We spray crops under contract with our own fleet, and we pay for its repairs. For small, wet and sloping fields we want an unmanned, battery-electric, single-rotor spraying helicopter.

1. It carries 17 litres of liquid. The level can be read from outside.
2. The outer nozzles stand at least 1600 mm apart, with even spacing between all nozzles. Total flow reaches 1.8 L/min, is reported to the pilot, and stops without dripping.
3. It takes the battery packs that we already charge: 12 cells, 44.4 V, 14 Ah, 190 x 120 x 86 mm, 4.0 kg. One charge sprays out one full tank at 1.8 L/min, with some left for landing.
4. With its battery but no liquid it weighs at most 17.5 kg, so that two people can carry it over a ditch.
5. Packed for the road it fits 2200 x 550 x 700 mm in a pickup. One person makes it ready without tools.
6. It withstands 2 g in flight and on landing, fully loaded.
7. If the motor stops in the air, the pilot can still steer it to the ground.
8. It works outdoors in dust, spray mist and crop chemicals, and is rinsed every day.
9. Our mechanics repair it with hand tools. Damaged pieces are replaced singly, and wearing parts are standard trade sizes.
10. We need 200 a year. This is a middle-priced working machine: it must pay for itself, but crashes and downtime cost us more than a slightly higher price.
11. We expect a maker with a general machine and sheet-metal shop, plastics and composite work, casting and moulding suppliers, printing, surface finishing, electronics assembly, and trade sources for drives and spray fittings.

**Design reasoning**

**What the machine must lift**

I budget 14.5 kg dry with the battery, so 31.5 kg at take-off. At 2 g that is 31.5 x 9.81 x 2 = 620 N at the rotor head, or 155 N at each of four feet.

**Design decisions**

1. **Rotor: two blades, 2220 mm across.** Hovering at 309 N ideally takes about 1.8 kW at this size. A 1600 mm rotor would need 2.4 kW, over a third more from the same battery. Two blades also fold aft into one narrow bundle; a third would have to lie over or beside them. The blades are bought as matched carbon pairs, balanced at the quarter chord.

2. **Drive: two belt stages.** The motor turns at about 12,800 rpm and the rotor at 1,300, so the ratio is 54/20 x 80/22 = 9.82. A single stage from a 20-tooth pinion would need a 196-tooth wheel, 312 mm across, wider than the canopy. Gears would need lubrication and a case against the dust. The belts are HTD 5M, 15 and 25 mm wide. An idler on the main belt's back raises the wrap on the 22-tooth pulley from 126 to about 175 degrees.

3. **A stopped motor must not stop the rotors.** A sprag clutch in the first large pulley lets the rotor run on. It carries 30 N m against a 13 N m peak. The tail is driven by a belt from the countershaft, after the clutch, so it keeps turning with the mast. A separate tail motor would put mass at the far end and would stop with the supply. A backup battery keeps the servos alive.

4. **Head.** A 0.45 kg blade with its centre near 0.6 m pulls 0.45 x 0.6 x 136² = 5.0 kN.
   - The M6 fitted blade bolt, in double shear, sees 5000/56.5 = 88 MPa.
   - A thrust bearing in each grip takes the pull; two 6000 bearings take the bending.
   - The 15 mm hollow steel mast drives the hub through a fitted M5 bolt. At 42 N m this sees 2.8 kN at each shear plane, 143 MPa, so it is class 12.9.
   - Grips and hub are 7075.

5. **Frame: two 2.5 mm 7075 plates, 70 mm apart.** Milled and sawn 6061 cross members join them. A cast or welded box could be scrap after one bad landing; here a plate or deck is changed alone. Dowels set the decks and the countershaft block, so that the shafts stay parallel. In each plate, a deck's two dowels have one round hole and one slot, which forgives small errors in spacing.

6. **Liquid: two L-shaped tanks.** Between the legs, with 54 mm left under the frame for the hose and the belt tensioner's screw, there is room for about 39,000 mm² x 390 mm = 15.2 L, measured outside, so one flat tank is too small. Each tank has a foot under the frame and a tower beside it. They are centred fore and aft on the mast, so emptying shifts the balance little. They wedge between sloping flanges and are held by straps.

7. **Spray boom.** Five nozzles stand at 450 mm, 1800 mm overall. The two carbon arms fold aft along the legs, and a knob on a keyed washer locks each. Five size 01 tips give 5 x 0.4 = 2.0 L/min at 3 bar; the diaphragm pump gives 2.6.

8. **Tail.** The tail must hold 42/1.35 = 31 N at peak torque. The 40 x 38 carbon boom then sees about 29 MPa at its rear clamp. The tail belt runs inside it.

9. **Landing gear.** Legs are 16 x 1 mm 6061 tube. At 155 N on a foot 220 mm out, bending at the mount's edge is 155 x 185 = 28.7 N m, or 172 MPa, without counting help from the tank hangers.

**Torque on each driven axis**

| Axis | Needs | Has |
|---|---|---|
| Main rotor | 23 N m in a full hover (estimate) | 29 rated, 42 peak |
| Swashplate servo | 1.2 N m if one servo took 1 N m from each blade (estimate) | 1.4 rated, 4 peak |
| Tail servo | to be measured | 0.6 rated, 1.8 peak |

The tail servo's peak pushes 90 N through the 8 mm pushrod. This buckles at about 118 N even without its guide.

**Power, signals and hoses**

The battery sits in the nose, against the weight of the tail. Its 200 A plug on the left plate is the isolator and is reached with the canopy on. A full hover draws 95 A and a peak 165 A. The boards sit in a gasketed box with a breather; the satellite receiver and compass stand on the boom, away from the power leads. The hose is 8 mm as far as the flow meter and 6 mm from there to the nozzles. Nozzle bodies, tees, tank caps and tank outlets have FKM seals.

**How 200 a year are made**

- Side plates, spray and pump brackets, hangers and tray: laser cut, with bends only on the hangers and tray. No dies to pay for.
- Decks, clamps and most head and tail pieces: milled from plate or bar, with bearing seats open to a tool.
- Shafts, spacers and bushes: turned or cut from ground stock. Mast and tail shaft are of hardened shaft steel.
- Legs, skids and tail skid: tube with one bend each.
- Canopy: two ASA halves, vacuum formed over a plug and joined with glass tape. An injection tool over 700 mm long would not pay.
- Tanks: rotationally moulded HDPE, hollow in one piece.
- Box cover and tail fairing: printed PA12.
- Bought: motor, controller, servos, bearings, belts, small pulleys, carbon tubes, blades, pump, nozzles.

**Order of assembly**

1. Press the bearings into the lower deck; stand mast and countershaft in it; lay on the main belt; add idler and clutch pulley.
2. Add left plate, motor, motor belt, top deck, leg mounts and boom clamps.
3. Fit boom and open tail case, draw the tail belt through, and close it in with the upper block and left cheek.
4. Fit the remaining servos and the right plate.
5. Add landing gear, hangers and pump. Slide the boom aft to tension its belt, then fit struts, pushrod and tail rotor.
6. Fit swashplate, head and electronics.
7. Fit tanks and spray boom; test with water.
8. Fit battery, canopy, foam blade holders and main blades. The battery plug goes in last.

**Check against the brief**

1. 17 litres: met by estimate, 18.3 L to the brim, with a moulded-in scale. To be confirmed by filling.
2. Spray: width and spacing met, 1800 mm in even steps, with anti-drip valves and a flow meter that reports through the telemetry radio. The 2.0 L/min is the tips' rating at 3 bar, to be tested with the pump and hoses.
3. Battery: the pack fits. With the 15.7 kg of point 4 the mean mass is 24.2 kg and the draw about 95 x (24.2/31.5)^1.5 = 64 A, so 9.4 minutes take 10 of 14 Ah. To be tested in flight. At 1.0 L/min the charge would run out before the tank.
4. Mass: 14.5 kg is the budget, but the pieces add up to an estimated 15.7 kg. Both are under 17.5; to be weighed. At 15.7 kg, take-off is 32.7 kg, 4 % over my load case.
5. Packed size: met, 1988 x 468 x 636 mm including nozzles and blade holder. Blades and arms unfold by hand. The main blade holder stands in the rotor's disc, so both holders must come off before starting. Nothing prevents a start with a holder on, and that is a miss. A stop on the boom must set each one's place, and a switch there must block the motor's start while the holder is on, but never stop a running motor. The switches, and the way of their leads along the boom and into the box, are to be worked out. This change and the frame's in point 9 are still missing from the model below, and both hold up its release.
6. 2 g: the bolts' 88 and 143 MPa are far under the 620 or so at which class 12.9 yields in shear, and the boom's 29 under carbon's several hundred; fatigue is to be worked out. At 32.7 kg the legs see 179 MPa against the 240 at which 6061-T6 yields, but on a slope one skid can land first, and 358 would bend them. What the hangers take off must be worked out before release, or the tube made thicker. The rest of the load path is to be load tested, and landing drop tested.
7. Motor failure: clutch, coupled tail and backup supply are there; the descent is to be tested.
8. Environment: sealing is to be tested, and so is corrosion. Landing gear and the spray arms' hinges are anodised like the frame, as spray and daily rinsing would attack bare aluminium; the bought pulleys and lock knobs are bare, and must be ordered anodised or plated. The open motor, the speed controller under the canopy's vent, and the seals of pump and flow meter are not yet specified to withstand water and chemicals, and must be. The drive's radial bearings have only their own lips as seals. The mast's thrust bearing, which carries the whole lift, has none of its own, so a V-ring on the mast collar runs against the top deck's boss and closes it from below. Its drag, an estimated 0.1 N m, is 0.4 % of the 23 N m of a full hover.
9. Repair: met for bolted pieces, with standard bearings and belts. Bonded, a spray arm would be replaced with its knuckle, the spray bar with its hinge bases, a skid with its tees, a rail with its tee, the tail skid with its mount. So M3 cross bolts hold the skids, rails and tail skid, and split clamps the spray arms and spray bar; the clamps' grip on the thin carbon tubes is to be tested. The bearings of swashplate and tail slider, and the outer ones of the tail grips, are bonded in; their removal with hand tools is to be tried. Missed for all three belts: the motor belt and the main belt both run round the mast, so changing either means taking off the right plate, the countershaft block, the rotor head with its swashplate, and the top deck. The left plate must also be eased off its dowels, and the tail belt slipped off the countershaft. A new tail belt needs the same work on plates and block, and the left tail cheek off. That is the price of a stiff closed frame, and it is too high where downtime costs more than a slightly dearer machine. The frame must be changed so that the first two come off with the rotor head and top deck in place, and the tail belt with the side plates on; its stiffness and weight are to be worked out.
10. Volume: about four a week, by processes with little tooling; the shop hours are to be worked out. Price: not costed, and it must be before release.
11. Maker: met; nothing needs a special plant.

One more weakness: spread, the machine balances an estimated 16 mm ahead of the mast full and 34 mm empty. Trimming that takes an estimated 1 degree of cyclic pitch.

design.py (build123d, millimetres) builds the pieces and their assembly, and ends with product, the parts list, where each made piece names the folder of its shop programs. Its other words: bodies: what moves as one, the first standing still; joins: how the copies of a body hold; joints: a tree, each at 0 in the pose drawn; stops: copies that meet at the end of a range; loops: pins that close a linkage; couples: gears, screws, belts and cables; cables: drawn only; order: each copy with the way it comes from, and how far; show: about six seconds of the product at work; yearly: how many are made in a year; spec: the ratings, loads, sizes and flows of such a product; drives: what moves each axis; tools: tool points with their payload; balances: it walks, flies, swims or balances; tolerances: datums, sizes and fits that matter, by piece. Part 1 of 4:

FILE: design.py
"""Electric single-rotor crop spraying helicopter, 17 litres, folded for transport. x forward, y left, z up; origin on the floor under the mast."""
import functools
import math
from bisect import bisect
from contextlib import contextmanager
from itertools import accumulate

from build123d import *


# ---- Frame
HALF, PLATE = 35, 2.5  # half the width between the side plates; their thickness
OUT = HALF + PLATE
DECK_Z, DECK_T = 348, 10  # lower deck
DECK_SCREWS, DECK_DOWELS = (-113, -70, -24, 20), (-96, 6)
TOP_Z, TOP_T, TOP_AFT, TOP_FORE = 482, 8, -64, 28
TOP_SCREWS, TOP_DOWELS = (-34, -6, 20), (-52, 7)
KEEPER_Y, KEEPER_SCREW, KEEPER_WASHER = 17, (3, 6), (9, 3.2, 0.8)  # two ISO 7093 washers lap over the mast's upper bearing and keep it in its seat
BLOCK_Z, BLOCK_T, BLOCK_SCREWS, BLOCK_DOWELS = 438, 10, (-11, 11), (0,)  # the countershaft's upper bearing; its lower one sits in the deck
DOWEL = (3, 8)  # they set the bearings of mast, countershaft and tail shaft in line
DOWEL_SLOT = (4, DOWEL[0] + 0.02)  # the aft dowel of each pair stands in a slot that points at its fellow, so their distance may stray
MOUNT_Z, MOUNT_T, MOUNT_SCREWS = 416, 10, (-24, 24)  # motor mount
CLAMP_X, CLAMP_T, CLAMP_SCREWS, CLAMP_BOLT = (-266, -195), 14, (19, -17), 23.5
SHELF_X, SHELF_Z, SHELF_T, SHELF_SCREWS = -208, 372, 6, (-13, 13)  # tail servo shelf
TRAY_BARS, TRAY_Z, TRAY_BAR, TRAY_BAR_SCREWS = (240, 370), 332, 15, (-4, 4)
TRAY, TRAY_T, TRAY_LIP = (180, 100), 2, (60, 24)  # the lip's width and height
BATTERY_X, BATTERY = 305, (190, 120, 86)  # 12 cells, 14 Ah
STRAPS_X = (270, 340)
ESC_AT, ESC, ESC_HOLES = (168, 421), (50, 36, 106), [(x, z) for x in (-15, 15) for z in (-38, 30)]
SOCKET_AT, SOCKET_SCREWS, POLES = (212, 316), (-15, 15), (-5, 5)  # the battery's socket, under the canopy's edge on the left
POSTS = {"Rear canopy post": (-75, 480, 30.5), "Front canopy post": (200, 376, 49)}  # x, z, length
STRUT_FOOT = (-210, 357)

# ---- Transmission
MAST_D, MAST_BORE, MAST_Z = 15, 9, (349, 586)
COUNTER_X, COUNTER_D, JOURNAL_D, COUNTER_COLLAR = -101, 12, 10, 20
TIGHT, SNUG, BONDED = 0.02, 0.01, 0.03  # the interference of a press fit and of a ball bearing's seat; the play of a bonded seat
CLUTCH_BORE, CLUTCH_D, CLUTCH_W = 17, 40, 12  # CSK17 sprag clutch
CLUTCH_SEAT, CLUTCH_BAND = 39.93, "H6"  # its seat is bored close, so that the aluminium hub still grips when it is warm
STAGE_1, STAGE_2, STAGE_TAIL = (5, 54, 20, 120), (5, 22, 80, 98), (3, 28, 22, 858)  # HTD pitch, teeth on the countershaft, teeth at the other end, teeth of the belt
STAGE_1_Z, STAGE_2_Z = 405.5, 380.5  # the belts' middles
STAGE_1_FACE, STAGE_2_FACE, TAIL_FACE, FLANGE = 17, 26, 11, 1.5
PULLEY_BOLT_Z, PULLEY_HUB, PULLEY_SLIT, COLLAR_Z, COLLAR_H = 402, (30, 28), (4, 19), 459, 12  # the slit's width and depth
CROSS_BOLT = 5  # fitted, in reamed holes through the mast
GROOVE_D, GROOVE_IN, TIP_R = 3.2, 0.6, 0.45  # the HTD 5M groove, its centre under the tooth tips, and the tips' radius
BELT_LAND, BELT_BACK = 0.57, 1.17  # from an HTD 5M belt's pitch line
IDLER_X, IDLER_D, IDLER_W, IDLER_PIN, IDLER_THROW, IDLER_THREAD = -78, 28, 25, (8, 21), 3, (5, 12)  # it runs on the back of the main belt's slack side
MOTOR_PCD, MOTOR_SHAFT, MOTOR_KEY, MOTOR_KEYWAY = 30, 8, (2, 20), 1.2  # DIN 6885

# ---- Rotor head
HEAD_Z, AZIMUTH, PITCH = 597, -66, 1.8  # the spindle's height and bearing; the blades' pitch as parked
HUB_FOOT, HUB_BOLT_Z, HUB_SLIT, HUB_HALF, HUB_NECK = 555, 568, (1.5, 27), 24, (17, 12)  # the slit's width and height
DAMPER, TEETER_BORE = (18, 12), 13
GRIP_D, GRIP_IN, FORK_R, BOLT_R, FORK_GAP, GRIP_FLAT = 36, 25.5, 78, 110, 26.4, 17
GRIP_BEARINGS, THRUST_R, SPINDLE_END = (26, 68), 56, 76  # where each bearing begins, out from the mast
TINE_TIP, TINE_CORNER = (16.5, 12), 7  # the fork's radius and width at its tip, and how far back its corners are cut off
ARM_FLAT, ARM_CHANNEL, ARM_END_R, ARM_SCREWS, LINK_R = 15.5, 9, 56, (39, 51), 33
ARM_PLAY = 0.1  # of the pitch arm in the grip's channel
ROTOR_R, CHORD, NOSE, BLADE_T, ROOT_T = 1110, 85, 21, 10.2, 18  # NOSE: ahead of the pitch axis, which lies at the quarter chord
FOLDS, SWING = (-118, 67), 121  # near and far blade, from their flying places; how far each swings either way until its root meets the grip
SWASH_Z, SWASH_R, RING_UP = 518, 50, 14
DRIVER_PIVOT, DRIVER_ARM, STAY = (12, 560), 23, 38.5
SERVO_Z, HORN = 461, 20
SERVO_HOLES = [(x, y) for x in (-34.85, 14.65) for y in (-5, 5)]  # standard servo, 49.5 x 10
FRONT_BAR, REAR_BAR, HORN_TOP, STAND_OFF = 5, 13.4, 16.6, 5

# ---- Tail
BOOM_D, BOOM_Z, BOOM_X = 40, 424, (-1312, -182)
TAIL_X, TAIL_Y, TAIL_LEAN = -1350, -80, 5
CHEEK_Y, CHEEK_T, CHEEK_FOOT = 24, 5, -22
TAIL_CLAMP_X, SKID_MOUNT_X, TAIL_POST = 52, 22, (-41, -2)  # from the tail shaft
FAIRING_SCREWS = [(28, 10), (-28, 8)]
TAIL_R, TAIL_BOLT_R, TAIL_CHORD, TAIL_FOLDS, TAIL_SWING = 195, 34, 38, (-96, 96), 97
TAIL_ARM, TAIL_LINK, TAIL_SPINDLE = 15, 29, 22.6
TAIL_SPINDLE_D, TAIL_THREAD, TAIL_SEAT, TAIL_NECK = 6, (4, 7.5), 12, 8.5  # the last two: the grip's bore for its bearings, and through its shoulder
TAIL_BEARINGS, TAIL_BEARING_W, TAIL_THRUST_R, TAIL_THRUST_H, TAIL_SHIM = (8, 18.5), 4, 13.5, 4.5, (8, 0.5)  # where each bearing begins, out from the shaft, and its width
SLIDER_Y, SLIDER_DROP, SLEEVE = -43, 13.1, (-5.5, 24.5)  # the sleeve is over twice as long as the crank's ball is off the shaft, so it cannot cock
CRANK_IN, CRANK_OUT, TAIL_HORN_SET = 30, 55, 8  # at no pitch the tail servo's horn stands so far off its middle
STRUT_CLAMP_X, GUIDE_CLAMP_X, HOLDER_X, TAIL_HOLDER_X = -785, -955, -662, -1208
LIFT, HOLDER_SEAT, HOLDER_THROAT = 300, 37, 28  # the foam holders are lifted off; their hole and its mouth grip the boom
HOLDER_SLITS = ((6, 60), (1.5, 55))  # each main blade's slit: its height, and its mouth from the middle
PUSHROD, PUSHROD_D, GUIDE_BUSH = (12, 392), 8, (14, 10.5)  # y and z where it passes the guide; the bush leaves room for the arcs of horn and crank
BOX_X, BOX, BOX_Z = -226, (158, 120, 61), 450
BOX_SCREWS, BOX_WALL, GASKET = [(x, y) for x in (-69, 69) for y in (-50, 50)], 1.5, (3.5, 3, 2)  # the gasket's width, free and fitted height
BOARD, BOARD_HOLES, BOARDS_X = (68, 72), [(x, y) for x in (-25, 25) for y in (-31, 31)], (-38, 38)
REGULATOR, REGULATOR_AT, BREATHER_AT, BREATHER_D = (55, 17.6, 40), (34, -45.4), (-40, -46), 6
ENTRY, FEED_HOLE, LOOM_SLOT, LOOM_Y = 14, (0, -26.5), (11, 46, 104), 43  # the base's openings pass the plugs; the slot's x, y and length, and the leads' y
POWER_SOCKETS = {"supply": (8, -22), "backup": (-3, -29), "regulator": (24, -21), "link": (26, 2), "pump": (0, 22)}
LOOM = ("receiver", "tail servo", "level sensor", "flow meter", "speed controller", "right servo", "left servo", "rear servo")
LOOM_X = {"pump": -34, "aerial": -2, **{name: 9.5 + 7 * k for k, name in enumerate(LOOM)}}  # where each lead passes the slot
LOOM_D = {"pump": 3, "aerial": 1.8, **dict.fromkeys(LOOM, 2.5)}
FLIGHT_SOCKETS = {"receiver": (-29.2, 17.5), "tail servo": (-20.9, 20), "level sensor": (-12.6, 20), "flow meter": (-5.7, 20), "speed controller": (1.2, 20), "right servo": (9.5, 20),
                  "left servo": (19.2, 20), "rear servo": (28.9, 20), "link": (-28, -2), "servo supply": (-12, -28), "radio": (8, -28)}
TIES_X = (-900, -740, -540, -350)
SWITCH_Z, LEAD_Z = 50, 411  # the backup switch over the box's base; leads that pass under the motor's screws

# ---- Landing gear and spray system
LEG_X, LEG_D, LEG_TOP, LEG_BEND, SPLAY, LEG_BOLT_Y = 170, 16, 335, 80, 8, 18
SKID_Y, SKID_Z, SKID_D, SKID_X, SKID_TIP = 220, 10.6, 13, (-210, 232), (25, 42)  # the tip's angle and length
TUBE_WALL, TEE_FOOT, TEE_NECK, TEE_BOLT, TEE_SEAT = 1, 9.5, 11, 21, 9  # the last: from a tee's middle to the seats of its cross bolt
RAIL_UP, RAIL_IN, RAIL_HALF, CROSS_X = 95, 16, 187, -136  # up the leg from the skid, and inboard of it
BAR_X, BAR_Z, BAR_D, HINGE_Y, ARM_OFFSET = 268, 163, 20, 180, 38
NOZZLE_PITCH, PORT, HOSE_SLOT, TEE_R, TEE_ARM, FEED_TEE_Y = 450, (18, 17), 54, 6, 18, 60  # PORT: from a nozzle's middle, along its tube and up
BRACKET_HOLES = [(-13, -6), (13, -6), (91, 10), (105, 10)]  # from the front rail clamp
TANK_HALF, TANK_FOOT, TANK_KNEE, TANK_Z, TANK_SHELF, TANK_TOP = 150, 82, 214, 148, 293, 382
TANK_Y, TOWER_Y, NECK_Y, NECK_D, TANK_WALL, TANK_R = 195, 95, 146, 80, 2.5, 8
STRAP_Y, OUTLET_Y, SENSOR_Y = 50, 110, 55
NECK_HOLE, OUTLET_HOLE = 70, 14  # seats of the spin-welded fittings
TANK_BEVEL = (148, 62)  # of the lower outer edge: where it leaves the floor, and how high it runs
TICKS, BEVEL_TICK = (355, 335, 295, 273, 258, 240, 221, 203), 181  # 17, 16, 14, 12, 10, 8, 6 and 4 litres in both tanks, and 2
TANK_LUG, TANK_LUG_AT = (25, 14, 4.5), (34, 120)  # its flat's length and width, and its height; down the slope and out from the middle
HANGER_X, HANGER_T, HANGER_FLANGE, HANGER_UP = 156, 2, 42, 226  # the last: its bolts, up the legs from the skids
PUMP_X, PUMP_HOLES = -206, [(y, z) for y in (-24, 24) for z in (189, 229)]

# ---- Skins: x, bottom, top, half width
CANOPY = [(-170, 322, 544, 77), (-70, 318, 546, 77), (30, 296, 549, 84), (120, 272, 547, 90), (180, 259, 542, 92), (240, 252, 530, 92),
          (330, 263, 502, 87), (405, 280, 468, 76), (465, 300, 433, 60), (505, 316, 406, 46), (530, 328, 388, 33), (554, 336, 379, 24)]
VENT = (150, 186, 26)  # from x, to x, and y
CANOPY_WALL, CANOPY_N, CANOPY_DRAFT, CANOPY_END, GLUE_LINE = 1.35, 2.7, 3, (12, "dome"), 0.15
CANOPY_CUT = [(118, 600), (114, 545, 11), (88, 527, 60), (34, 495, 130), (-30, 488, 200), (-154, 490, 22), (-157, 424, 14), (-34, 409, 600), (58, 393, 600),
              (231, 356, 14), (228, 200), (-300, 200), (-300, 600)]
CREASE_R = 10  # the soft lines round the side panel and at the hoop ahead of it: x, z and depth; each runs out at both ends
CANOPY_CREASES = [[(52, 484, -1), (74, 496, 1), (100, 509, 1.4), (126, 512, 1.5), (160, 509, 1.5), (186, 505, 1.5), (200, 493, 1.3), (204, 476, 0.8), (205, 456, -1)],
                  [(222, 532, -1), (223, 527, 1), (225, 517, 1.2), (229, 498, 1.2), (238, 468, 1), (248, 442, 0.6), (255, 424, -1)]]
SEAM_TAPE, SEAM_TAPES = (25, 0.5), {"Top seam tape": (1, 120, 520), "Belly seam tape": (-1, 232, 520)}  # width and thickness; each one's side, and from where to where
FAIRING = [(-1434, 380, 447, 31), (-1385, 368, 458, 37), (-1350, 358, 466, 40), (-1312, 362, 464, 41), (-1278, 378, 456, 38), (-1250, 396, 450, 28)]
FAIRING_WALL, FAIRING_END = 1.5, (28, "dome")

X, Y, Z = Vector(1, 0, 0), Vector(0, 1, 0), Vector(0, 0, 1)
UP = (Align.CENTER, Align.CENTER, Align.MIN)
SIDES = (-1, 1)
THREAD = {2.5: 0.45, 3: 0.5, 4: 0.7, 5: 0.8, 6: 1}


def sin(a):
    return math.sin(math.radians(a))


def cos(a):
    return math.cos(math.radians(a))


def pitch_radii(stage):
    return [n * stage[0] / (2 * math.pi) for n in stage[1:3]]


def centres(stage):
    """The distance between two pulleys that their belt gives."""
    (r1, r2), c = pitch_radii(stage), stage[0] * stage[3] / 3
    for _ in range(20):
        a = math.asin((r1 - r2) / c)
        c = (stage[0] * stage[3] - r1 * (math.pi + 2 * a) - r2 * (math.pi - 2 * a)) / (2 * math.cos(a))
    return round(c, 2)


def belt_runs(wheels):
    """Clockwise round wheels (x, y, pitch radius; negative where the belt's back runs on it): each straight run's heading and length, and the arc on the wheel that it leads to."""
    spans = [(math.atan2(v - y, u - x) + math.asin((q - r) / math.hypot(u - x, v - y)), math.sqrt((u - x) ** 2 + (v - y) ** 2 - (q - r) ** 2))
             for (x, y, r), (u, v, q) in zip(wheels, wheels[1:] + wheels[:1])]
    return [(heading, run, abs(r) * ((heading - after) * math.copysign(1, r) % math.tau)) for (heading, run), (after, _), (_, _, r) in zip(spans, spans[1:] + spans[:1], wheels[1:] + wheels[:1])]


@functools.cache
def belt_wheels(stage):
    """From the countershaft. The main belt's idler stands where it takes up the belt's length."""
    r1, r2 = pitch_radii(stage)
    if stage is not STAGE_2:
        return [(0, 0, r1), (centres(stage), 0, r2)]
    y = HALF - 5
    for _ in range(20):
        wheels = [(0, 0, r1), (IDLER_X - COUNTER_X, y, -IDLER_D / 2 - BELT_BACK), (-COUNTER_X, 0, r2)]
        y += 0.7 * (sum(run + arc for _, run, arc in belt_runs(wheels)) - stage[0] * stage[3])
    return wheels


IDLER_Y = round(belt_wheels(STAGE_2)[1][1], 2)
MOTOR_X = COUNTER_X + centres(STAGE_1)
RAIL_Y = SKID_Y - RAIL_UP * sin(SPLAY) - RAIL_IN * cos(SPLAY)
RAIL_Z = SKID_Z + RAIL_UP * cos(SPLAY) - RAIL_IN * sin(SPLAY)
LEG_CORNER = SKID_Y - (LEG_TOP - SKID_Z) * sin(SPLAY) / cos(SPLAY)
NOZZLES_X = [BAR_X + HINGE_Y - n * NOZZLE_PITCH for n in (1, 2)]  # folded
ARM_END = NOZZLES_X[1] - 14
ARM_LENGTH = BAR_X + 58 - ARM_END
SLOPE = math.degrees(math.atan2(TANK_KNEE - TANK_Z, TANK_HALF - TANK_FOOT))
HANGER_KNEE = TANK_KNEE + (HANGER_X - TANK_HALF) * sin(SLOPE) / cos(SLOPE)


# ---------------------------------------------------------------- sketching and drilling
def at(point, z=Z, x=None):
    """A place whose z runs along z."""
    return Location(Plane(Vector(point), x_dir=x, z_dir=z))


def outline(points):
    """A face in XY through corners (x, y) or (x, y, radius)."""
    if sum(a[0] * b[1] - b[0] * a[1] for a, b in zip(points, points[1:] + points[:1])) < 0:
        points = points[::-1]
    runs = []
    for a, b, c in zip(points[-1:] + points[:-1], points, points[1:] + points[:1]):
        p, r = Vector(*b[:2]), b[2] if len(b) > 2 else 0
        u, v = (Vector(*a[:2]) - p).normalized(), (Vector(*c[:2]) - p).normalized()
        half = u.get_angle(v) / 2
        t = r * cos(half) / sin(half)
        runs.append((p + u * t, p + (u + v).normalized() * (r / sin(half) - r) if r else None, p + v * t))
    edges = []
    for (a, m, b), (c, _, _) in zip(runs, runs[1:] + runs[:1]):
        edges += [Edge.make_three_point_arc(a, m, b)] if m is not None else []
        edges += [Edge.make_line(b, c)] if (c - b).length > 1e-6 else []
    return Face(Wire(edges))


def oblong(x0, y0, x1, y1, r=0):
    return outline([(x0, y0, r), (x1, y0, r), (x1, y1, r), (x0, y1, r)])


def turned(points):
    """The half section (radius, z) of a round piece, ready to revolve about Z."""
    return Plane.XZ * outline(points)


def bush(d, bore_d, z0, z1, edge=0.3):
    """The half section of a plain ring with broken edges."""
    r, b = d / 2, bore_d / 2
    return turned([(b, z0), (r - edge, z0), (r, z0 + edge), (r, z1 - edge), (r - edge, z1), (b, z1)] if edge else [(b, z0), (r, z0), (r, z1), (b, z1)])


def bore(point, along, d, depth, lead=0):
    """A plain hole from a point, with a lead-in chamfer if asked."""
    with Locations(at(point, along)):
        Cylinder(d / 2, depth, align=UP, mode=Mode.SUBTRACT)
        if lead:
            Cone(d / 2 + lead, d / 2, lead, align=UP, mode=Mode.SUBTRACT)


def tapped(point, along, d, depth):
    """A blind thread, and the core hole that runs on under it."""
    bore(point, along, d, depth)
    bore(point, along, d - THREAD[d], depth + 2 * THREAD[d])


def side_threads(xs, z, d=3, depth=8):
    for x in xs:
        for s in SIDES:
            tapped((x, s * HALF, z), -s * Y, d, depth)


def side_dowels(xs, z):
    for x in xs:
        for s in SIDES:
            bore((x, s * HALF, z), -s * Y, DOWEL[0], DOWEL[1] - PLATE + 0.5)


def dowel_seats(points):
    """Cuts a reamed hole for the foremost dowel into a sketch, and a slot for the one aft of it."""
    *aft, fore = sorted(points)
    with Locations(fore):
        Circle(DOWEL[0] / 2, mode=Mode.SUBTRACT)
    for x, y in aft:
        with Locations((x, y)):
            SlotOverall(*DOWEL_SLOT, rotation=math.degrees(math.atan2(fore[1] - y, fore[0] - x)), mode=Mode.SUBTRACT)


# ---------------------------------------------------------------- lofted skins
def section(x, y0, y1, z0, z1, n, mid, slope, side):
    """The outline across X at x: y0 to y1 wide at height mid, z0 to z1 high. n: 2 an ellipse, 3 full, 6 nearly square; (above, below) if they differ. Both halves lean in from mid by slope, the draft."""
    y, half, edges = (y0 + y1) / 2, (y1 - y0) / 2, []
    for high, power in zip((z1 - mid, z0 - mid), n if isinstance(n, tuple) else (n, n)):
        if abs(high) < 1e-6:
            edges.append(Edge.make_line((x, y1, mid), (x, y0, mid)))
            continue
        lean = min(slope * abs(high), 0.6 * half)
        turns = [k * math.pi / 400 for k in range(401)]
        rise = [abs(math.sin(t)) ** (2 / power) if 0 < k < 400 else 0 for k, t in enumerate(turns)]
        fine = [Vector(x, y + (half - lean * r) * math.copysign(abs(math.cos(t)) ** (2 / power), math.cos(t)), mid + high * r) for t, r in zip(turns, rise)]
        run = [0, *accumulate((b - a).length for a, b in zip(fine, fine[1:]))]
        spots = [(bisect(run, s := run[-1] * k / 12) - 1, s) for k in range(1, 12)]
        points = [fine[0], *(fine[i] + (fine[i + 1] - fine[i]) * ((s - run[i]) / (run[i + 1] - run[i])) for i, s in spots), fine[-1]]
        ways = [Vector(0, -lean, way * high).normalized() * (run[-1] / 12) for way in (1, -1)]
        edges.append(Edge.make_spline(points, ways, parameters=list(range(13)), scale=False))
    return Wire([edges[side < 0], Edge.make_line((x, y0, mid), (x, y1, mid))] if side else edges)


def rounded(s, depth, how):
    """Rows that close the end s over depth: a "dome", a barrel about "y" or "z" (which narrows at its tip, for draft), or "flat" with an edge of that radius."""
    x, y0, y1, z0, z1, n, mid = s
    y, out = (y0 + y1) / 2, []
    for f in (0.12, 0.2, 0.3, 0.4, 0.5, 0.6, 0.7, 0.8, 0.87, 0.93, 0.97, 0.99, 1):
        fy, fz = {"dome": (f, f), "y": (1, f), "z": (f, 1 - (1 - f) ** 4 * 1.3), "flat": (1, 1)}[how]
        edge = abs(depth) * (1 - f) * (how == "flat")
        out.append((x + depth * (1 - math.sqrt(1 - f * f)), y + (y0 - y) * fy + edge, y + (y1 - y) * fy - edge, mid + (z0 - mid) * fz + edge, mid + (z1 - mid) * fz - edge, n, mid))
    return out


def even(rows):
    """Rows at even steps, on curves that pass through the given ones and never overshoot them: a loft through uneven sections bulges."""
    flat = [(*r[:5], *(r[5] if isinstance(r[5], tuple) else (r[5], r[5])), r[6]) for r in rows]
    steps = [math.hypot(b[0] - a[0], max(abs(v - u) for u, v in zip(a[1:5], b[1:5]))) for a, b in zip(flat, flat[1:])]
    rates = [[(v - u) / h for u, v in zip(a, b)] for a, b, h in zip(flat, flat[1:], steps)]
    slopes = [rates[0], *([2 * p * q / (p + q) if p * q > 0 else 0 for p, q in zip(a, b)] for a, b in zip(rates, rates[1:])), rates[-1]]
    out, count = [], min(max(round(sum(steps) / 15), 20), 40)
    for i in range(count):
        s, k = i * sum(steps) / (count - 1), 0
        while k < len(steps) - 1 and s > steps[k]:
            s, k = s - steps[k], k + 1
        t, h = s / steps[k], steps[k]
        r = [(1 + 2 * t) * (1 - t) ** 2 * a + t * (1 - t) ** 2 * h * p + t * t * (3 - 2 * t) * b + t * t * (t - 1) * h * q for a, b, p, q in zip(flat[k], flat[k + 1], slopes[k], slopes[k + 1])]
        out.append((*r[:5], (r[5], r[6]), r[7]))
    return out


def laid(rows, wall, start, end, past):
    rows = [(*r[:5], r[5] if len(r) > 5 else 2.5, r[6] if len(r) > 6 else (r[3] + r[4]) / 2) for r in rows]
    if wall:
        slope = lambda k, i: (rows[min(k + 1, len(rows) - 1)][i] - rows[max(k - 1, 0)][i]) / (rows[min(k + 1, len(rows) - 1)][0] - rows[max(k - 1, 0)][0])
        rows = [(r[0], *(r[i] + wall * math.hypot(1, slope(k, i)) * (1 if i % 2 else -1) for i in range(1, 5)), *r[5:]) for k, r in enumerate(rows)]
    for way, how in ((1, start), (-1, end)):
        first, rest = (rows[0], rows[1:]) if way > 0 else (rows[-1], rows[-2::-1])
        first = (first[0] + way * (wall if how else -past * bool(wall)), *first[1:])
        rows = ((rounded(first, way * max(how[0] - wall, 1), how[1]) if how else [first]) + rest)[::way]
    return even(rows)


def skin(rows, wall=0.0, start=None, end=None, side=0, past=1.0, draft=1.5, at=Plane.XY):
    """A smooth solid along X through rows (x, y0, y1, z0, z1, n, mid); n and mid may be left off; mid = z0 (a flat bottom) is for solid bodies with square or dome ends only.
    start, end: (depth, "dome", "y", "z" or "flat") closes that end inside the first or last x, round or with an edge radius, and the next row lies further in than depth; None cuts it square and leaves it open.
    With wall: the room inside, which runs past an open end. side: 1 or -1 gives only what lies above or below mid; a room then reaches 1 past it, so that a half shell is the one less the other. at: where X, Y and Z lie."""
    rows = [(*r[:6], r[6] - side * bool(wall)) for r in laid(rows, wall, start, end, past)]
    near = [(rows[max(k - 1, 0)], rows[min(k + 1, len(rows) - 1)]) for k in range(len(rows))]
    steep = [min(math.hypot(1, max(abs(b[1] - a[1]), abs(b[2] - a[2])) / (b[0] - a[0])), 4) for a, b in near]
    return Solid.make_loft([at * section(*r, math.tan(math.radians(draft)) * s, side) for r, s in zip(rows, steep)])


SIDEWAYS = Plane((0, 0, 0), x_dir=X, z_dir=-Y)  # sketches seen from the right: x forward, y up
CANOPY_ROWS = [(x, z0, z1, -w, w, CANOPY_N, 0) for x, z0, z1, w in CANOPY]


@functools.cache
def canopy_skin(wall=0.0):
    return skin(CANOPY_ROWS, wall, end=CANOPY_END, side=1, draft=CANOPY_DRAFT, at=SIDEWAYS)


@functools.cache
def canopy_body(wall=0.0):
    """The right half, with its creases."""
    with BuildPart() as body:
        add(canopy_skin(wall))
        for points in CANOPY_CREASES:
            hits = [min(canopy_skin().find_intersection_points(Axis((x, -100, z), Y)), key=lambda hit: hit[0].Y) for x, z, _ in points]
            middles = [p + out * (CREASE_R - depth) for (p, out), (_, _, depth) in zip(hits, points)]
            for centre, (_, out) in zip(middles, hits):
                along = Edge.make_spline(middles).tangent_at(centre)
                with BuildSketch(Plane(centre, x_dir=along.cross(out).cross(along), z_dir=along)):
                    Circle(CREASE_R + wall)
            loft(mode=Mode.SUBTRACT)
    return body.part.solid()


@functools.cache
def fairing_body(wall=0.0):
    return skin([(x - TAIL_X, z0 - BOOM_Z, z1 - BOOM_Z, -w, w, 3, 0) for x, z0, z1, w in FAIRING], wall, start=FAIRING_END, side=1, draft=0, at=SIDEWAYS)


# ---------------------------------------------------------------- frame
SERVOS = {  # the underside of the ears, the output's direction, the case's short end, the horn's direction
    "right": (Vector(SWASH_R / 2 + HORN, -(HALF - FRONT_BAR - 2.5), SERVO_Z), -Y, Z, -X),
    "left": (Vector(SWASH_R / 2 + HORN, HALF - FRONT_BAR - 2.5, SERVO_Z), Y, Z, -X),
    "rear": (Vector(-SWASH_R - HORN, HALF - REAR_BAR, SERVO_Z), -Y, X, X),
    "tail": (Vector(SHELF_X, PUSHROD[0] + 2 - HORN, SHELF_Z), Z, -Y, Vector(sin(TAIL_HORN_SET), cos(TAIL_HORN_SET)))}
SERVO_AT = {name: at(p, axis, x) for name, (p, axis, x, _) in SERVOS.items()}
PLATE_SCREWS = {  # x and z of the M3 screws that hold each cross member
    "Lower deck": [(x, DECK_Z + DECK_T / 2) for x in DECK_SCREWS],
    "Top deck": [(x, TOP_Z + TOP_T / 2) for x in TOP_SCREWS],
    "Boom clamp": [(x, BOOM_Z + z) for x in CLAMP_X for z in CLAMP_SCREWS],
    "Servo shelf": [(SHELF_X + x, SHELF_Z - SHELF_T / 2) for x in SHELF_SCREWS],
    "Tray bar": [(x + dx, TRAY_Z - 10) for x in TRAY_BARS for dx in TRAY_BAR_SCREWS]}
PLATE_DOWELS = {"Lower deck": [(x, DECK_Z + DECK_T / 2) for x in DECK_DOWELS], "Top deck": [(x, TOP_Z + TOP_T / 2) for x in TOP_DOWELS],
                "Countershaft block": [(COUNTER_X + x, BLOCK_Z + BLOCK_T / 2) for x in BLOCK_DOWELS]}
BLOCK_SPOTS = [(COUNTER_X + x, BLOCK_Z + BLOCK_T / 2) for x in BLOCK_SCREWS]
LEG_MOUNT_SCREWS = [(x + dx, LEG_TOP + 20) for x in (-LEG_X, LEG_X) for dx in (-6.5, 6.5)]


def ear_holes(name):
    return [(SERVO_AT[name] * Pos(x, y, 0)).position for x, y in SERVO_HOLES]


def make_side_plate():
    edge = [(-274, 450, 4), (-274, 400, 20), (-214, 347, 10), (186, 347, 4), (192, 302, 12), (400, 315, 6), (400, 328, 4), (207, 328, 3), (207, 454, 10),
            (170, 464, 20), (66, 492, 20), (-108, 492, 10), (-140, 450, 10)]
    windows = [[(-259, 444, 2), (-206, 444, 2), (-232, 409, 4)], [(-268, 437, 1.5), (-245, 409, 2), (-258, 400, 2), (-259, 411, 2), (-268, 414, 1.5)],
               [(-202, 436, 1.5), (-202, 408, 2), (-222, 410, 2)], [(-187, 444, 3), (-166, 444, 3), (-170, 423, 3), (-187, 417, 3)],
               [(-240, 398, 5), (-221, 404, 6), (-201, 398, 6), (-208, 376, 6), (-228, 378, 6)], [(-188, 409, 2), (-168, 416, 2), (-186, 395, 2)],
               [(-188, 364, 10), (-179, 392, 14), (-148, 416, 20), (-14, 416, 20), (40, 402, 30), (132, 402, 12), (132, 364, 12)],
               [(-46, 474, 5), (22, 474, 5), (22, 425, 5), (-46, 425, 5)], [(66, 480, 5), (136, 460, 5), (136, 433, 5), (66, 433, 5)],
               [(-156, 442, 4), (-120, 442, 4), (-120, 424, 4), (-156, 424, 4)]]
    with BuildPart() as plate:
        with BuildSketch():
            add(outline(edge))
            for window in windows:
                add(outline(window), mode=Mode.SUBTRACT)
            front, rear = SERVOS["right"][0], SERVOS["rear"][0]
            add(oblong(front.X - 10.4, SERVO_Z - 30.7, front.X + 10.4, SERVO_Z + 10.5, 0.5), mode=Mode.SUBTRACT)
            add(oblong(rear.X - 30.7, SERVO_Z - 10.4, rear.X + 10.5, SERVO_Z + 10.4, 0.5), mode=Mode.SUBTRACT)
            small = [p for ps in PLATE_SCREWS.values() for p in ps] + [(p.X, p.Z) for name in ("right", "rear") for p in ear_holes(name)]
            with Locations(*small, STRUT_FOOT, *[(ESC_AT[0] + x, ESC_AT[1] + z) for x, z in ESC_HOLES], *[p[:2] for p in POSTS.values()]):
                Circle(3.4 / 2, mode=Mode.SUBTRACT)
            with Locations(*LEG_MOUNT_SCREWS, *BLOCK_SPOTS):
                Circle(4.5 / 2, mode=Mode.SUBTRACT)
            for points in PLATE_DOWELS.values():
                dowel_seats(points)
            with Locations(*[(MOTOR_X + x, MOUNT_Z + MOUNT_T / 2) for x in MOUNT_SCREWS]):  # the motor slides to tension its belt
                SlotOverall(9, 4.5, mode=Mode.SUBTRACT)
            with Locations(*[(SOCKET_AT[0] + x, SOCKET_AT[1]) for x in SOCKET_SCREWS]):
                Circle(3.4 / 2, mode=Mode.SUBTRACT)
            with Locations((-194, 358), *[(SOCKET_AT[0] + x, SOCKET_AT[1]) for x in POLES]):
                Circle(4, mode=Mode.SUBTRACT)
            with Locations((ESC_AT[0], ESC_AT[1] - 4)):  # cooling for the speed controller
                RectangleRounded(34, 50, 6, mode=Mode.SUBTRACT)
        extrude(amount=PLATE)
    return plate.part


def make_lower_deck():
    """It carries the lower bearings of mast and countershaft, and the idler's stud."""
    with BuildPart() as deck:
        extrude(oblong(COUNTER_X - 18, -HALF, 26, HALF, 1), DECK_T)
        extrude(oblong(-64, -24, -20, 24, 6), DECK_T, mode=Mode.SUBTRACT)
        bore((0, 0, DECK_T), -Z, 28 - SNUG, 7, 0.4)  # 6902
        bore((0, 0, DECK_T), -Z, 24, DECK_T)
        bore((COUNTER_X, 0, DECK_T), -Z, 26 - SNUG, 8, 0.4)  # 6000
        bore((COUNTER_X, 0, DECK_T), -Z, 22, DECK_T)
        bore((IDLER_X - IDLER_THROW, IDLER_Y, 0), Z, 5.3, DECK_T)
        for s in SIDES:
            extrude(oblong(-15, s * 22 - 4, 14, s * 22 + 4, 3.5), DECK_T, mode=Mode.SUBTRACT)
        side_threads(DECK_SCREWS, DECK_T / 2)
        side_dowels(DECK_DOWELS, DECK_T / 2)
    return deck.part


def make_top_deck():
    with BuildPart() as deck:
        extrude(oblong(TOP_AFT, -HALF, TOP_FORE, HALF, 1), TOP_T)
        with Locations((0, 0, -8)):
            Cylinder(20, 8, align=UP)  # the mast's seal runs on its underside
        bore((0, 0, TOP_T), -Z, 28 - SNUG, 7, 0.4)  # 6902
        bore((0, 0, -8), Z, 28.5, 6, 0.4)  # 51102, whose housing washer floats
        bore((0, 0, TOP_T), -Z, 22, 16)
        for s in SIDES:
            tapped((0, s * KEEPER_Y, TOP_T), -Z, *KEEPER_SCREW)
        extrude(outline([(-60, -8, 4), (-44, -8, 4), (-40, -23, 4), (-22, -23, 4), (-22, 23, 4), (-40, 23, 4), (-44, 8, 4), (-60, 8, 4)]), TOP_T, mode=Mode.SUBTRACT)
        side_threads(TOP_SCREWS, TOP_T / 2)
        side_dowels(TOP_DOWELS, TOP_T / 2)
    return deck.part


def make_countershaft_block():
    with BuildPart() as block:
        extrude(oblong(-16, -HALF, 16, HALF, 1), BLOCK_T)
        bore((0, 0, 0), Z, 26 - SNUG, 8, 0.4)  # 6000
        bore((0, 0, 0), Z, 22, BLOCK_T)
        for s in SIDES:
            extrude(oblong(-6, s * 21 - 5, 6, s * 21 + 5, 4), BLOCK_T, mode=Mode.SUBTRACT)
        side_threads(BLOCK_SCREWS, BLOCK_T / 2, 4, 9)
        side_dowels(BLOCK_DOWELS, BLOCK_T / 2)
    return block.part


MOTOR_HOLES = [(MOTOR_PCD / 2 * cos(a), MOTOR_PCD / 2 * sin(a)) for a in (45, 135, 225, 315)]


def make_motor_mount():
    with BuildPart() as mount:
        extrude(outline([(-30, -HALF, 1), (30, -HALF, 1), (30, -20, 4), (20, -14, 5), (20, 14, 5), (30, 20, 4), (30, HALF, 1), (-30, HALF, 1), (-30, 20, 4), (-20, 14, 5), (-20, -14, 5), (-30, -20, 4)]), MOUNT_T)
        bore((0, 0, 0), Z, 14, MOUNT_T)
        for x, y in MOTOR_HOLES:
            bore((x, y, 0), Z, 4.5, MOUNT_T)
            bore((x, y, 0), Z, 8, 5)
        for s in SIDES:
            extrude(oblong(-17, s * 25 - 6, 17, s * 25 + 6, 4), MOUNT_T, mode=Mode.SUBTRACT)
        side_threads(MOUNT_SCREWS, MOUNT_T / 2, 4, 9)
    return mount.part


def make_boom_clamp():
    """Its z runs along the boom and its y is up. The screw across the slit draws it shut, and is reached from below."""
    top = BOX_Z - BOOM_Z
    with BuildPart() as clamp:
        extrude(outline([(-HALF, -24, 2), (HALF, -24, 2), (HALF, top, 2), (-HALF, top, 2), (-HALF, 12, 1), (-25, 8, 4), (-25, -6, 4), (-HALF, -10, 1)]), CLAMP_T / 2, both=True)
        bore((0, 0, CLAMP_T / 2), -Z, BOOM_D, CLAMP_T, 0.5)
        extrude(oblong(10, -0.75, HALF + 1, 0.75), CLAMP_T, both=True, mode=Mode.SUBTRACT)
        bore((CLAMP_BOLT, -24, 0), Y, 3.4, 24)
        tapped((CLAMP_BOLT, 0, 0), Y, 3, 13)
        for z in CLAMP_SCREWS:
            for s in SIDES:
                tapped((s * HALF, z, 0), -s * X, 3, 6.2)
        for s in SIDES:
            tapped((s * 16.5, top, 0), -Y, 3, 7)
    return clamp.part


def make_leg_mount():
    """Its z runs along the legs' tops and its y is up."""
    with BuildPart() as mount:
        extrude(oblong(-12, -12, 12, 26), HALF, both=True)
        for s in SIDES:
            bore((0, 0, s * HALF), -s * Z, LEG_D + 0.1, HALF, 0.5)
            bore((-12, 0, s * LEG_BOLT_Y), X, 4.5, 24)
            for x in (-6.5, 6.5):
                tapped((x, 20, s * HALF), -s * Z, 4, 9)
        extrude(Plane.YZ * oblong(12, -20, 32, 20, 4), 13, both=True, mode=Mode.SUBTRACT)
    return mount.part


def make_servo_shelf():
    with BuildPart() as shelf:
        extrude(oblong(-17, -HALF, 17, HALF, 1), -SHELF_T)
        y = SERVOS["tail"][0].Y
        with BuildSketch():
            add(oblong(-10.3, y - 10.5, 10.3, y + 30.7, 1.6))
        extrude(amount=-SHELF_T, mode=Mode.SUBTRACT)
        for p in ear_holes("tail"):
            bore((p.X - SHELF_X, p.Y, 0), -Z, 3, SHELF_T)
        extrude(oblong(CLAMP_X[1] - SHELF_X - 3.25, -CLAMP_BOLT - 3.25, 25, 3.25 - CLAMP_BOLT, 3), -SHELF_T, mode=Mode.SUBTRACT)  # lets the boom clamp's screw and its key pass
        side_threads(SHELF_SCREWS, -SHELF_T / 2, 3, 6.2)
    return shelf.part


def servo_bar(height):
    with BuildPart() as bar:
        extrude(oblong(-3.6, -9.5, 3.6, 9.5, 2), height)
        for s in SIDES:
            bore((0, 5 * s, 0), Z, 3.4, height)
    return bar.part


def make_front_servo_bar():
    return servo_bar(FRONT_BAR)


def make_rear_servo_bar():
    return servo_bar(REAR_BAR)


def make_tray_bar():
    with BuildPart() as bar:
        with Locations((0, 0, -TRAY_BAR / 2)):
            Box(TRAY_BAR, 2 * HALF, TRAY_BAR)
        side_threads(TRAY_BAR_SCREWS, -10)
        for s in SIDES:
            tapped((0, s * 20, 0), -Z, 3, 8)
    return bar.part


def make_battery_tray():
    """Its padded lip stops the battery sliding forward; behind it stand the side plates."""
    lip, root = BATTERY[0] / 2 + PAD_T, TRAY[0] / 2 - 1
    with BuildPart() as tray:
        with BuildSketch():
            RectangleRounded(*TRAY, 8)
            with Locations((-35, 0), (0, 0), (35, 0)):
                RectangleRounded(26, 76, 6, mode=Mode.SUBTRACT)
            with Locations(*[(x - BATTERY_X, 20 * s) for x in TRAY_BARS for s in SIDES]):
                Circle(3.4 / 2, mode=Mode.SUBTRACT)
        extrude(amount=TRAY_T)
        extrude(Plane.XZ * outline([(root, 0), (lip + TRAY_T, 0, 2 * TRAY_T), (lip + TRAY_T, TRAY_LIP[1]), (lip, TRAY_LIP[1]), (lip, TRAY_T, TRAY_T), (root, TRAY_T)]), TRAY_LIP[0] / 2, both=True)
    return tray.part


PAD_T = 5
BATTERY_UP = TRAY_T + PAD_T


def make_battery_pad():
    with BuildPart() as pad:
        with BuildSketch():
            RectangleRounded(*TRAY, 8)
            RectangleRounded(BATTERY[0] - 44, 68, 6, mode=Mode.SUBTRACT)
        extrude(amount=PAD_T)
    return pad.part


def make_lip_pad():
    """It keeps the battery's soft case off the tray's lip"""
    with BuildPart() as pad:
        with BuildSketch():
            RectangleRounded(TRAY_LIP[0], TRAY_LIP[1] - 2 * TRAY_T, 3)
        extrude(amount=PAD_T)
    return pad.part


def post(length):
    with BuildPart() as piece:
        revolve(bush(8, 0, 0, length, 0.5))
        tapped((0, 0, 0), Z, 3, 8)
        tapped((0, 0, length), -Z, 3, 8)
    return piece.part


def make_rear_canopy_post():
    return post(POSTS["Rear canopy post"][2])


def make_front_canopy_post():
    return post(POSTS["Front canopy post"][2])


def make_canopy_right():
    with BuildPart() as shell:
        add(canopy_body())
        add(canopy_body(CANOPY_WALL), mode=Mode.SUBTRACT)
        extrude(SIDEWAYS.offset(GLUE_LINE / 2) * oblong(-300, 200, 600, 600), 10, dir=Y, mode=Mode.SUBTRACT)
        extrude(SIDEWAYS * outline(CANOPY_CUT), 120, both=True, mode=Mode.SUBTRACT)
        for x, z, _ in POSTS.values():
            bore((x, 0, z), -Y, 8, 120)
        extrude(Plane.XY.offset(520) * oblong(VENT[0], -VENT[2] - 4, VENT[1], -VENT[2] + 4, 3.99), 40, mode=Mode.SUBTRACT)  # vent over the speed controller
    return shell.part


def make_canopy_left():
    with BuildPart() as shell:
        add(mirror(make_canopy_right(), Plane.XZ, mode=Mode.PRIVATE))
    return shell.part


def seam_tape(side, start, end):
    """It is laid in resin across the inside of the canopy's seam, and backs the butt joint."""
    half, thick = SEAM_TAPE[0] / 2, SEAM_TAPE[1]
    with BuildPart() as tape:
        for row in laid(CANOPY_ROWS, CANOPY_WALL + GLUE_LINE, None, CANOPY_END, 1):
            if start < row[0] < end:
                arch = section(*row, 1.2 * sin(CANOPY_DRAFT), 1).edges().filter_by(GeomType.BSPLINE)[0]
                flank = [arch @ (run / arch.length if side > 0 else 1 - run / arch.length) for run in (half, half / 2, 0)]
                roof = [(-p.Z, p.Y) for p in flank] + [(p.Z, p.Y) for p in flank[-2::-1]]
                with BuildSketch(Plane.YZ.offset(row[0])):
                    add(outline(roof + [(y, z - side * thick) for y, z in roof[::-1]]))
        loft(ruled=True)
    return tape.part


# ---------------------------------------------------------------- transmission
def belt_point(stage, s, h):
    """The point that lies s along a belt, clockwise from where it leaves its first pulley, and h outside the pitch line."""
    wheels = belt_wheels(stage)
    for (x, y, r), (u, v, q), (heading, run, arc) in zip(wheels, wheels[1:] + wheels[:1], belt_runs(wheels)):
        if s < run:
            return x - (r + h) * math.sin(heading) + s * math.cos(heading), y + (r + h) * math.cos(heading) + s * math.sin(heading)
        turn, s = heading - (s - run) / q, s - run - arc
        if s < 0:
            break
    return u - (q + h) * math.sin(turn), v + (q + h) * math.cos(turn)


def grooves(stage, which):
    """Radius, count and first angle of the grooves of a stage's pulley 0 or 1, in mesh with the belt's teeth."""
    wheels = belt_wheels(stage)
    k = int(sum(run + arc for _, run, arc in belt_runs(wheels)[:-1]) / stage[0]) - 2 if which else stage[3] - 1
    x, y = belt_point(stage, (k + 0.5) * stage[0], 0)
    return tip_radius(stage, which) - GROOVE_IN * stage[0] / 5, stage[1 + which], math.degrees(math.atan2(y, x - which * wheels[-1][0])) % (360 / stage[1 + which])


def tip_radius(stage, which):
    return round(pitch_radii(stage)[which] - (0.572 if stage[0] == 5 else 0.381), 2)


def tooth(stage, which):
    """The radii of pulley, groove and lip, and the angle by which each lip's centre lies beside its groove's."""
    radius, tip, groove, lip = grooves(stage, which)[0], tip_radius(stage, which), GROOVE_D * stage[0] / 10, TIP_R * stage[0] / 5
    return tip, groove, lip, math.degrees(math.acos((radius ** 2 + (tip - lip) ** 2 - (groove + lip) ** 2) / (2 * radius * (tip - lip))))


def polar(r, a):
    return Vector(r * cos(a), r * sin(a))


def toothed(stage, which):
    """The outline of an HTD pulley: round grooves that run out into round tooth tips."""
    (radius, count, first), (tip, groove, lip, beside) = grooves(stage, which), tooth(stage, which)
    edges = []
    for a in [first + 360 * k / count for k in range(count)]:
        flanks = []
        for s in SIDES:
            centre, crest = polar(tip - lip, a + s * beside), polar(tip, a + s * beside)
            flanks.append(centre + (polar(radius, a) - centre).normalized() * lip)
            edges.append(Edge.make_three_point_arc(crest, centre + ((crest + flanks[-1]) / 2 - centre).normalized() * lip, flanks[-1]))
        edges.append(Edge.make_three_point_arc(flanks[0], polar(radius - groove, a), flanks[1]))
        edges.append(Edge.make_three_point_arc(crest, polar(tip, a + 180 / count), polar(tip, a + 360 / count - beside)))
    return Face(Wire(edges))


def wrapped(r1, r2, c):
    """The face that a band encloses round two circles, the second c along x."""
    a = math.asin((r1 - r2) / c)
    (x1, y1), (x2, y2) = (r1 * math.sin(a), r1 * math.cos(a)), (c + r2 * math.sin(a), r2 * math.cos(a))
    return Face(Wire([Edge.make_three_point_arc((x1, y1), (-r1, 0), (x1, -y1)), Edge.make_line((x1, -y1), (x2, -y2)),
                      Edge.make_three_point_arc((x2, -y2), (c + r2, 0), (x2, y2)), Edge.make_line((x2, y2), (x1, y1))]))


def belt(stage, width):
    flank = [(1.85, 0), (1.5, 0.45), (1.3, 1.3), (0.55, 1.96)]  # the HTD 5M tooth, from the land
    inside = [belt_point(stage, (k + 0.5) * stage[0] + s * u, -BELT_LAND - h) for k in range(stage[3]) for s in SIDES for u, h in flank[::-s]]
    back, start = [], 0
    for _, run, arc in belt_runs(belt_wheels(stage)):
        a, b, m, c = [belt_point(stage, start + s, BELT_BACK) for s in (0, run, run + arc / 2, run + arc)]
        back, start = back + [Edge.make_line(a, b), Edge.make_three_point_arc(b, m, c)], start + run + arc
    with BuildPart() as loop:
        extrude(Face(Wire(back), [Wire.make_polygon(inside)]), width / 2, both=True)
    return loop.part


def make_tail_belt():
    r1, r2, span, w, t = tip_radius(STAGE_TAIL, 0), tip_radius(STAGE_TAIL, 1), COUNTER_X - TAIL_X, 9, 1.3
    with BuildPart() as loop:
        for s in SIDES:
            stations = [(0, 0), (-30, 0), *[(-30 - (span - 60) * k / 6, k / 6) for k in range(1, 7)], (-span, 1)]
            loft([Pos(x, 0, 0) * Rot(-90 * f, 0, 0) * (Plane.YZ * oblong(s * (r1 + (r2 - r1) * f), -w / 2, s * (r1 + (r2 - r1) * f + t), w / 2)) for x, f in stations], ruled=True)
        revolve(Plane.YZ * oblong(-r1 - t, -w / 2, -r1, w / 2), Axis.Z, 180)
        revolve(Plane.YZ.offset(-span) * oblong(-w / 2, -r2 - t, w / 2, -r2), Axis((-span, 0, 0), Y), 180)
    return loop.part


def small_pulley(stage, which, face, bore_d, hub_d, key=0):
    """A bought flanged pulley: teeth about z = 0, hub above, set screw along x."""
    flange = FLANGE if stage[0] == 5 else 1
    with BuildPart() as pulley:
        extrude(Rot(180 * (stage is not STAGE_TAIL), 0, 0) * toothed(stage, which), face / 2, both=True)
        with Locations((0, 0, face / 2), (0, 0, -face / 2 - flange)):
            Cylinder(tip_radius(stage, which) + 2.5, flange, align=UP)
        with Locations((0, 0, face / 2 + flange)):
            Cylinder(hub_d / 2, 7, align=UP)
        Cylinder(bore_d / 2, 3 * face + 20, mode=Mode.SUBTRACT)
        bore((0, 0, face / 2 + flange + 3.5), X, 4, hub_d)
        if key:
            extrude(oblong(-bore_d / 2 - 0.45 * key, -key / 2, 0, key / 2), 2 * face, both=True, mode=Mode.SUBTRACT)
    return pulley.part


def make_main_pulley():
    """Its origin lies under the teeth, on the flange that carries the belt. The mast's fitted bolt draws the slit hub shut."""
    bolt, (long, wide), (slit, deep) = PULLEY_BOLT_Z - STAGE_2_Z + STAGE_2_FACE / 2, PULLEY_HUB, PULLEY_SLIT
    top = bolt + 6
    with BuildPart() as pulley:
        extrude(toothed(STAGE_2, 1), STAGE_2_FACE, dir=Z)
        with Locations((0, 0, -FLANGE)):
            Cylinder(tip_radius(STAGE_2, 1) + 3, FLANGE, align=UP)
        bore((0, 0, STAGE_2_FACE), -Z, 116, STAGE_2_FACE + FLANGE - 4)
        with BuildSketch():
            with PolarLocations(37, 6):
                Circle(14.5)
        extrude(amount=4, both=True, mode=Mode.SUBTRACT)
        extrude(oblong(-long / 2, -wide / 2, long / 2, wide / 2, 9), top)
        bore((0, 0, top), -Z, MAST_D, top + FLANGE, 0.5)
        extrude(Plane.XY.offset(top) * oblong(-long, -slit / 2, long, slit / 2), -deep, mode=Mode.SUBTRACT)
        bore((0, -wide / 2, bolt), Y, CROSS_BOLT, wide)
    return pulley.part


def make_clutch_pulley():
    top = (STAGE_1_FACE + CLUTCH_W) / 2 + 0.5
    with BuildPart() as pulley:
        extrude(toothed(STAGE_1, 0), STAGE_1_FACE, dir=Z)
        with Locations((0, 0, -FLANGE)):
            Cylinder(tip_radius(STAGE_1, 0) + 3, FLANGE, align=UP)
        bore((0, 0, STAGE_1_FACE), -Z, 75, STAGE_1_FACE + FLANGE - 4)
        Cylinder(CLUTCH_D / 2 + 5, top, align=UP)
        with BuildSketch():
            with PolarLocations(31.25, 10):
                Circle(5)
        extrude(amount=4, both=True, mode=Mode.SUBTRACT)
        bore((0, 0, top), -Z, CLUTCH_SEAT, CLUTCH_W + 0.5, 0.4)
        bore((0, 0, -FLANGE), Z, CLUTCH_D - 5, top)
    return pulley.part


IDLER_FOOT = STAGE_2_Z - IDLER_W / 2 - 0.5 - DECK_Z - DECK_T


def make_idler_stud():
    """The thread in its foot is off centre: a spanner on the flats swings it into the belt, and the screw under the deck locks it."""
    r, top = IDLER_PIN[0] / 2 - SNUG / 2, IDLER_FOOT + 0.5 + IDLER_PIN[1]
    with BuildPart() as stud:
        revolve(turned([(0, 0), (8, 0), (8, IDLER_FOOT), (5.5, IDLER_FOOT), (5.5, IDLER_FOOT + 1), (r, IDLER_FOOT + 1), (r, top - 0.4), (r - 0.4, top), (0, top)]))
        for s in SIDES:
            extrude(oblong(-8, s * 7, 8, s * 9), IDLER_FOOT, mode=Mode.SUBTRACT)
        tapped((0, 0, top), -Z, *IDLER_THREAD)
        tapped((-IDLER_THROW, 0, 0), Z, 5, 7.2)
    return stud.part

def make_mast():
    length = MAST_Z[1] - MAST_Z[0]
    with BuildPart() as mast:
        revolve(bush(MAST_D, MAST_BORE, 0, length, 0.6))
        for z, along, d in ((PULLEY_BOLT_Z, Y, CROSS_BOLT), (COLLAR_Z + COLLAR_H / 2, Y, 4), (HUB_BOLT_Z, Vector(cos(AZIMUTH), sin(AZIMUTH)), CROSS_BOLT)):
            bore(Z * (z - MAST_Z[0]) - along * MAST_D, along, d, 2 * MAST_D)
    return mast.part


def make_mast_collar():
    with BuildPart() as collar:
        revolve(bush(28, 0, 0, COLLAR_H, 0.5))
        bore((0, 0, 0), Z, MAST_D, COLLAR_H, 0.5)
        bore((0, -14, COLLAR_H / 2), Y, 4, 28)
    return collar.part


def make_mast_spacer():
    with BuildPart() as spacer:
        revolve(bush(19, MAST_D + 0.1, 0, STAGE_2_Z - STAGE_2_FACE / 2 - FLANGE - DECK_Z - DECK_T))
    return spacer.part


COUNTER_FLATS = (STAGE_2_Z - STAGE_2_FACE / 2 - 5, BOOM_Z + TAIL_FACE / 2 + 4.5)
COUNTER_STEPS = [z - DECK_Z - DECK_T for z in (STAGE_2_Z + STAGE_2_FACE / 2 + FLANGE, STAGE_1_Z - CLUTCH_W / 2, STAGE_1_Z + CLUTCH_W / 2 + 0.5, BLOCK_Z)]  # collar, clutch's seat, its end, upper shoulder


def make_countershaft():
    """Its origin lies in the lower shoulder."""
    (collar, seat, end, top), r, j, c = COUNTER_STEPS, COUNTER_D / 2, (JOURNAL_D + SNUG) / 2, (CLUTCH_BORE + TIGHT) / 2
    with BuildPart() as shaft:
        revolve(turned([(0, -8), (j - 0.5, -8), (j, -7.5), (j, 0), (r - 0.3, 0), (r, 0.3), (r, collar), (COUNTER_COLLAR / 2, collar), (COUNTER_COLLAR / 2, seat), (c, seat), (c, end - 0.5), (c - 0.5, end),
                        (r, end), (r, top - 0.3), (r - 0.3, top), (j, top), (j, top + 7.5), (j - 0.5, top + 8), (0, top + 8)]))
        for z in COUNTER_FLATS:
            with Locations((r + 0.5, 0, z - DECK_Z - DECK_T)):
                Box(2, COUNTER_D, 6, mode=Mode.SUBTRACT)
        with BuildSketch(Plane.YZ.offset(-r + 2.5)):  # DIN 6885 A 4 x 4 x 20
            with Locations((0, STAGE_2_Z - DECK_Z - DECK_T)):
                SlotOverall(20, 4, rotation=90)
        extrude(amount=-3, mode=Mode.SUBTRACT)
    return shaft.part


# ---------------------------------------------------------------- rotor head
def make_hub():
    """Its origin is the spindle's middle, and x runs along the spindle. The mast's fitted bolt draws the slit neck shut."""
    foot, (long, neck) = HUB_FOOT - HEAD_Z, HUB_NECK
    with BuildPart() as hub:
        with BuildSketch(Plane.YZ) as profile:
            Circle(16)
            add(oblong(-neck, foot, neck, 0, 2))
            fillet([v for v in profile.vertices() if -12 < v.Y < -9], 6.5)
        extrude(amount=long, both=True)
        with Locations(at((0, 0, 0), X)):
            Cylinder(15.9, 2 * HUB_HALF)
        for s in SIDES:
            bore((s * HUB_HALF, 0, 0), -s * X, *DAMPER, 0.4)
        bore((-HUB_HALF, 0, 0), X, TEETER_BORE, 2 * HUB_HALF)  # the drive's peak moves the spindle 0.6 of the 1.5 that this leaves
        bore((0, 0, foot), Z, MAST_D, MAST_Z[1] - HUB_FOOT + 2, 0.5)
        extrude(Plane.XY.offset(foot) * oblong(-HUB_SLIT[0] / 2, -20, HUB_SLIT[0] / 2, 20), HUB_SLIT[1], mode=Mode.SUBTRACT)
        bore((-long, 0, HUB_BOLT_Z - HEAD_Z), X, CROSS_BOLT, 2 * long)
        tapped((DRIVER_PIVOT[0], neck, DRIVER_PIVOT[1] - HEAD_Z), -Y, 3, 8)
    return hub.part


def make_spindle():
    with BuildPart() as spindle:
        revolve(bush(10, 0, -SPINDLE_END, SPINDLE_END, 0.5))
        for s in SIDES:
            tapped((0, 0, s * SPINDLE_END), -s * Z, 6, 16)
    return spindle.part


def make_damper_washer():
    with BuildPart() as washer:
        revolve(turned([(5.05, 0), (8.4, 0), (8.4, 1.2), (7, 1.2), (7, 2), (5.05, 2)]))
    return washer.part


def make_spindle_washer():
    with BuildPart() as washer:
        revolve(bush(15, 6.2, 0, 3))
    return washer.part


def make_bearing_spacer():
    """It backs the thrust bearing's shaft washer, and takes the blade's pull to the outer bearing's inner ring."""
    length = GRIP_BEARINGS[1] - THRUST_R - 9
    with BuildPart() as spacer:
        revolve(turned([(5.05, 0), (10, 0), (10, length - 0.6), (7.5, length - 0.6), (7.5, length), (5.05, length)]))
    return spacer.part


def make_grip():
    """Its origin lies on the mast's axis, x runs outward, and the leading edge is toward -y.
    Two 6000 bearings 42 apart take the blade's moment, 1.1 kN at 2 g of the 1.96 that they bear; the thrust bearing lies between them."""
    r, tip, (inner, outer) = GRIP_D / 2, BOLT_R + 12, GRIP_BEARINGS
    with BuildPart() as grip:
        revolve(outline([(GRIP_IN, 0), (GRIP_IN, r - 2), (GRIP_IN + 2, r), (BOLT_R + 3, r), (tip, TINE_TIP[0]), (tip, 0)]), Axis.X)
        bore((GRIP_IN, 0, 0), X, 26 - SNUG, inner + 8 - GRIP_IN, 0.4)  # 6000, against a shoulder
        bore((GRIP_IN, 0, 0), X, 15.5, THRUST_R)
        bore((THRUST_R, 0, 0), X, 24.5, FORK_R - THRUST_R)  # 51100, backed in past its balls
        bore((FORK_R - 1, 0, 0), -X, 26 - SNUG, FORK_R - outer - 0.5, 0.1)
        bore((FORK_R - 1, 0, 0), X, 26.2 - SNUG, tip)
        extrude(Plane.XZ * oblong(FORK_R, -FORK_GAP / 2, tip + 10, FORK_GAP / 2, 4.2), r + 1, both=True, mode=Mode.SUBTRACT)
        for s in SIDES:
            extrude(Plane.XZ * oblong(BOLT_R - 14, s * GRIP_FLAT, tip + 10, s * (GRIP_FLAT + 10), 4.2), r, both=True, mode=Mode.SUBTRACT)
            y, back = s * TINE_TIP[1] / 2, s * (TINE_TIP[1] / 2 + TINE_CORNER)  # this leaves a land on the tines' tapered ends
            extrude(outline([(tip, y), (tip, back), (tip - TINE_CORNER, back)]), r, both=True, mode=Mode.SUBTRACT)
        with BuildSketch(Plane.XZ.offset(ARM_FLAT)):  # two screws clamp the pitch arm in this channel, whose walls keep it from turning
            add(oblong(0, -ARM_CHANNEL / 2, ARM_END_R + 5, ARM_CHANNEL / 2, 4.2))
        extrude(amount=r, mode=Mode.SUBTRACT)
        for x in ARM_SCREWS:
            bore((x, -ARM_FLAT, 0), Y, 4, ARM_FLAT)
        bore((BOLT_R, 0, -r), Z, 6, GRIP_D)
    return grip.part


def make_pitch_arm():
    with BuildPart() as arm:
        extrude(outline([(ARM_END_R, -ARM_FLAT, 1), (28, -ARM_FLAT, 2), (14, -LINK_R + 4.5, 4), (STAND_OFF, -LINK_R + 4.5, 1), (STAND_OFF, -LINK_R - 4.5, 1), (18, -LINK_R - 4.5, 6),
                         (33, -ARM_FLAT - 7, 3.2), (ARM_END_R, -ARM_FLAT - 7, 1)]), (ARM_CHANNEL - ARM_PLAY) / 2, both=True)
        for x in ARM_SCREWS:
            bore((x, -ARM_FLAT, 0), -Y, 4.2, 8)
        tapped((STAND_OFF, -LINK_R, 0), X, 3, 7.5)
    return arm.part


def aerofoil(x, nose, chord, thick):
    """A symmetric section across X. Its leading edge lies at y = nose, and the chord runs from there."""
    shape = [(0.012, 0.31), (0.05, 0.59), (0.12, 0.83), (0.3, 1), (0.5, 0.88), (0.75, 0.53), (1, 0.08)]
    sides = [[Vector(x, nose + u * chord, s * v * thick / 2) for u, v in shape] for s in SIDES]
    return Face(Wire([Edge.make_spline(sides[0][::-1] + [Vector(x, nose, 0)] + sides[1]), Edge.make_line(sides[0][-1], sides[1][-1])]))


BLADE_NECK, BLADE_FULL, ROOT_HALF = 45, 190, 18  # from the bolt: where the root ends, and where the chord is whole
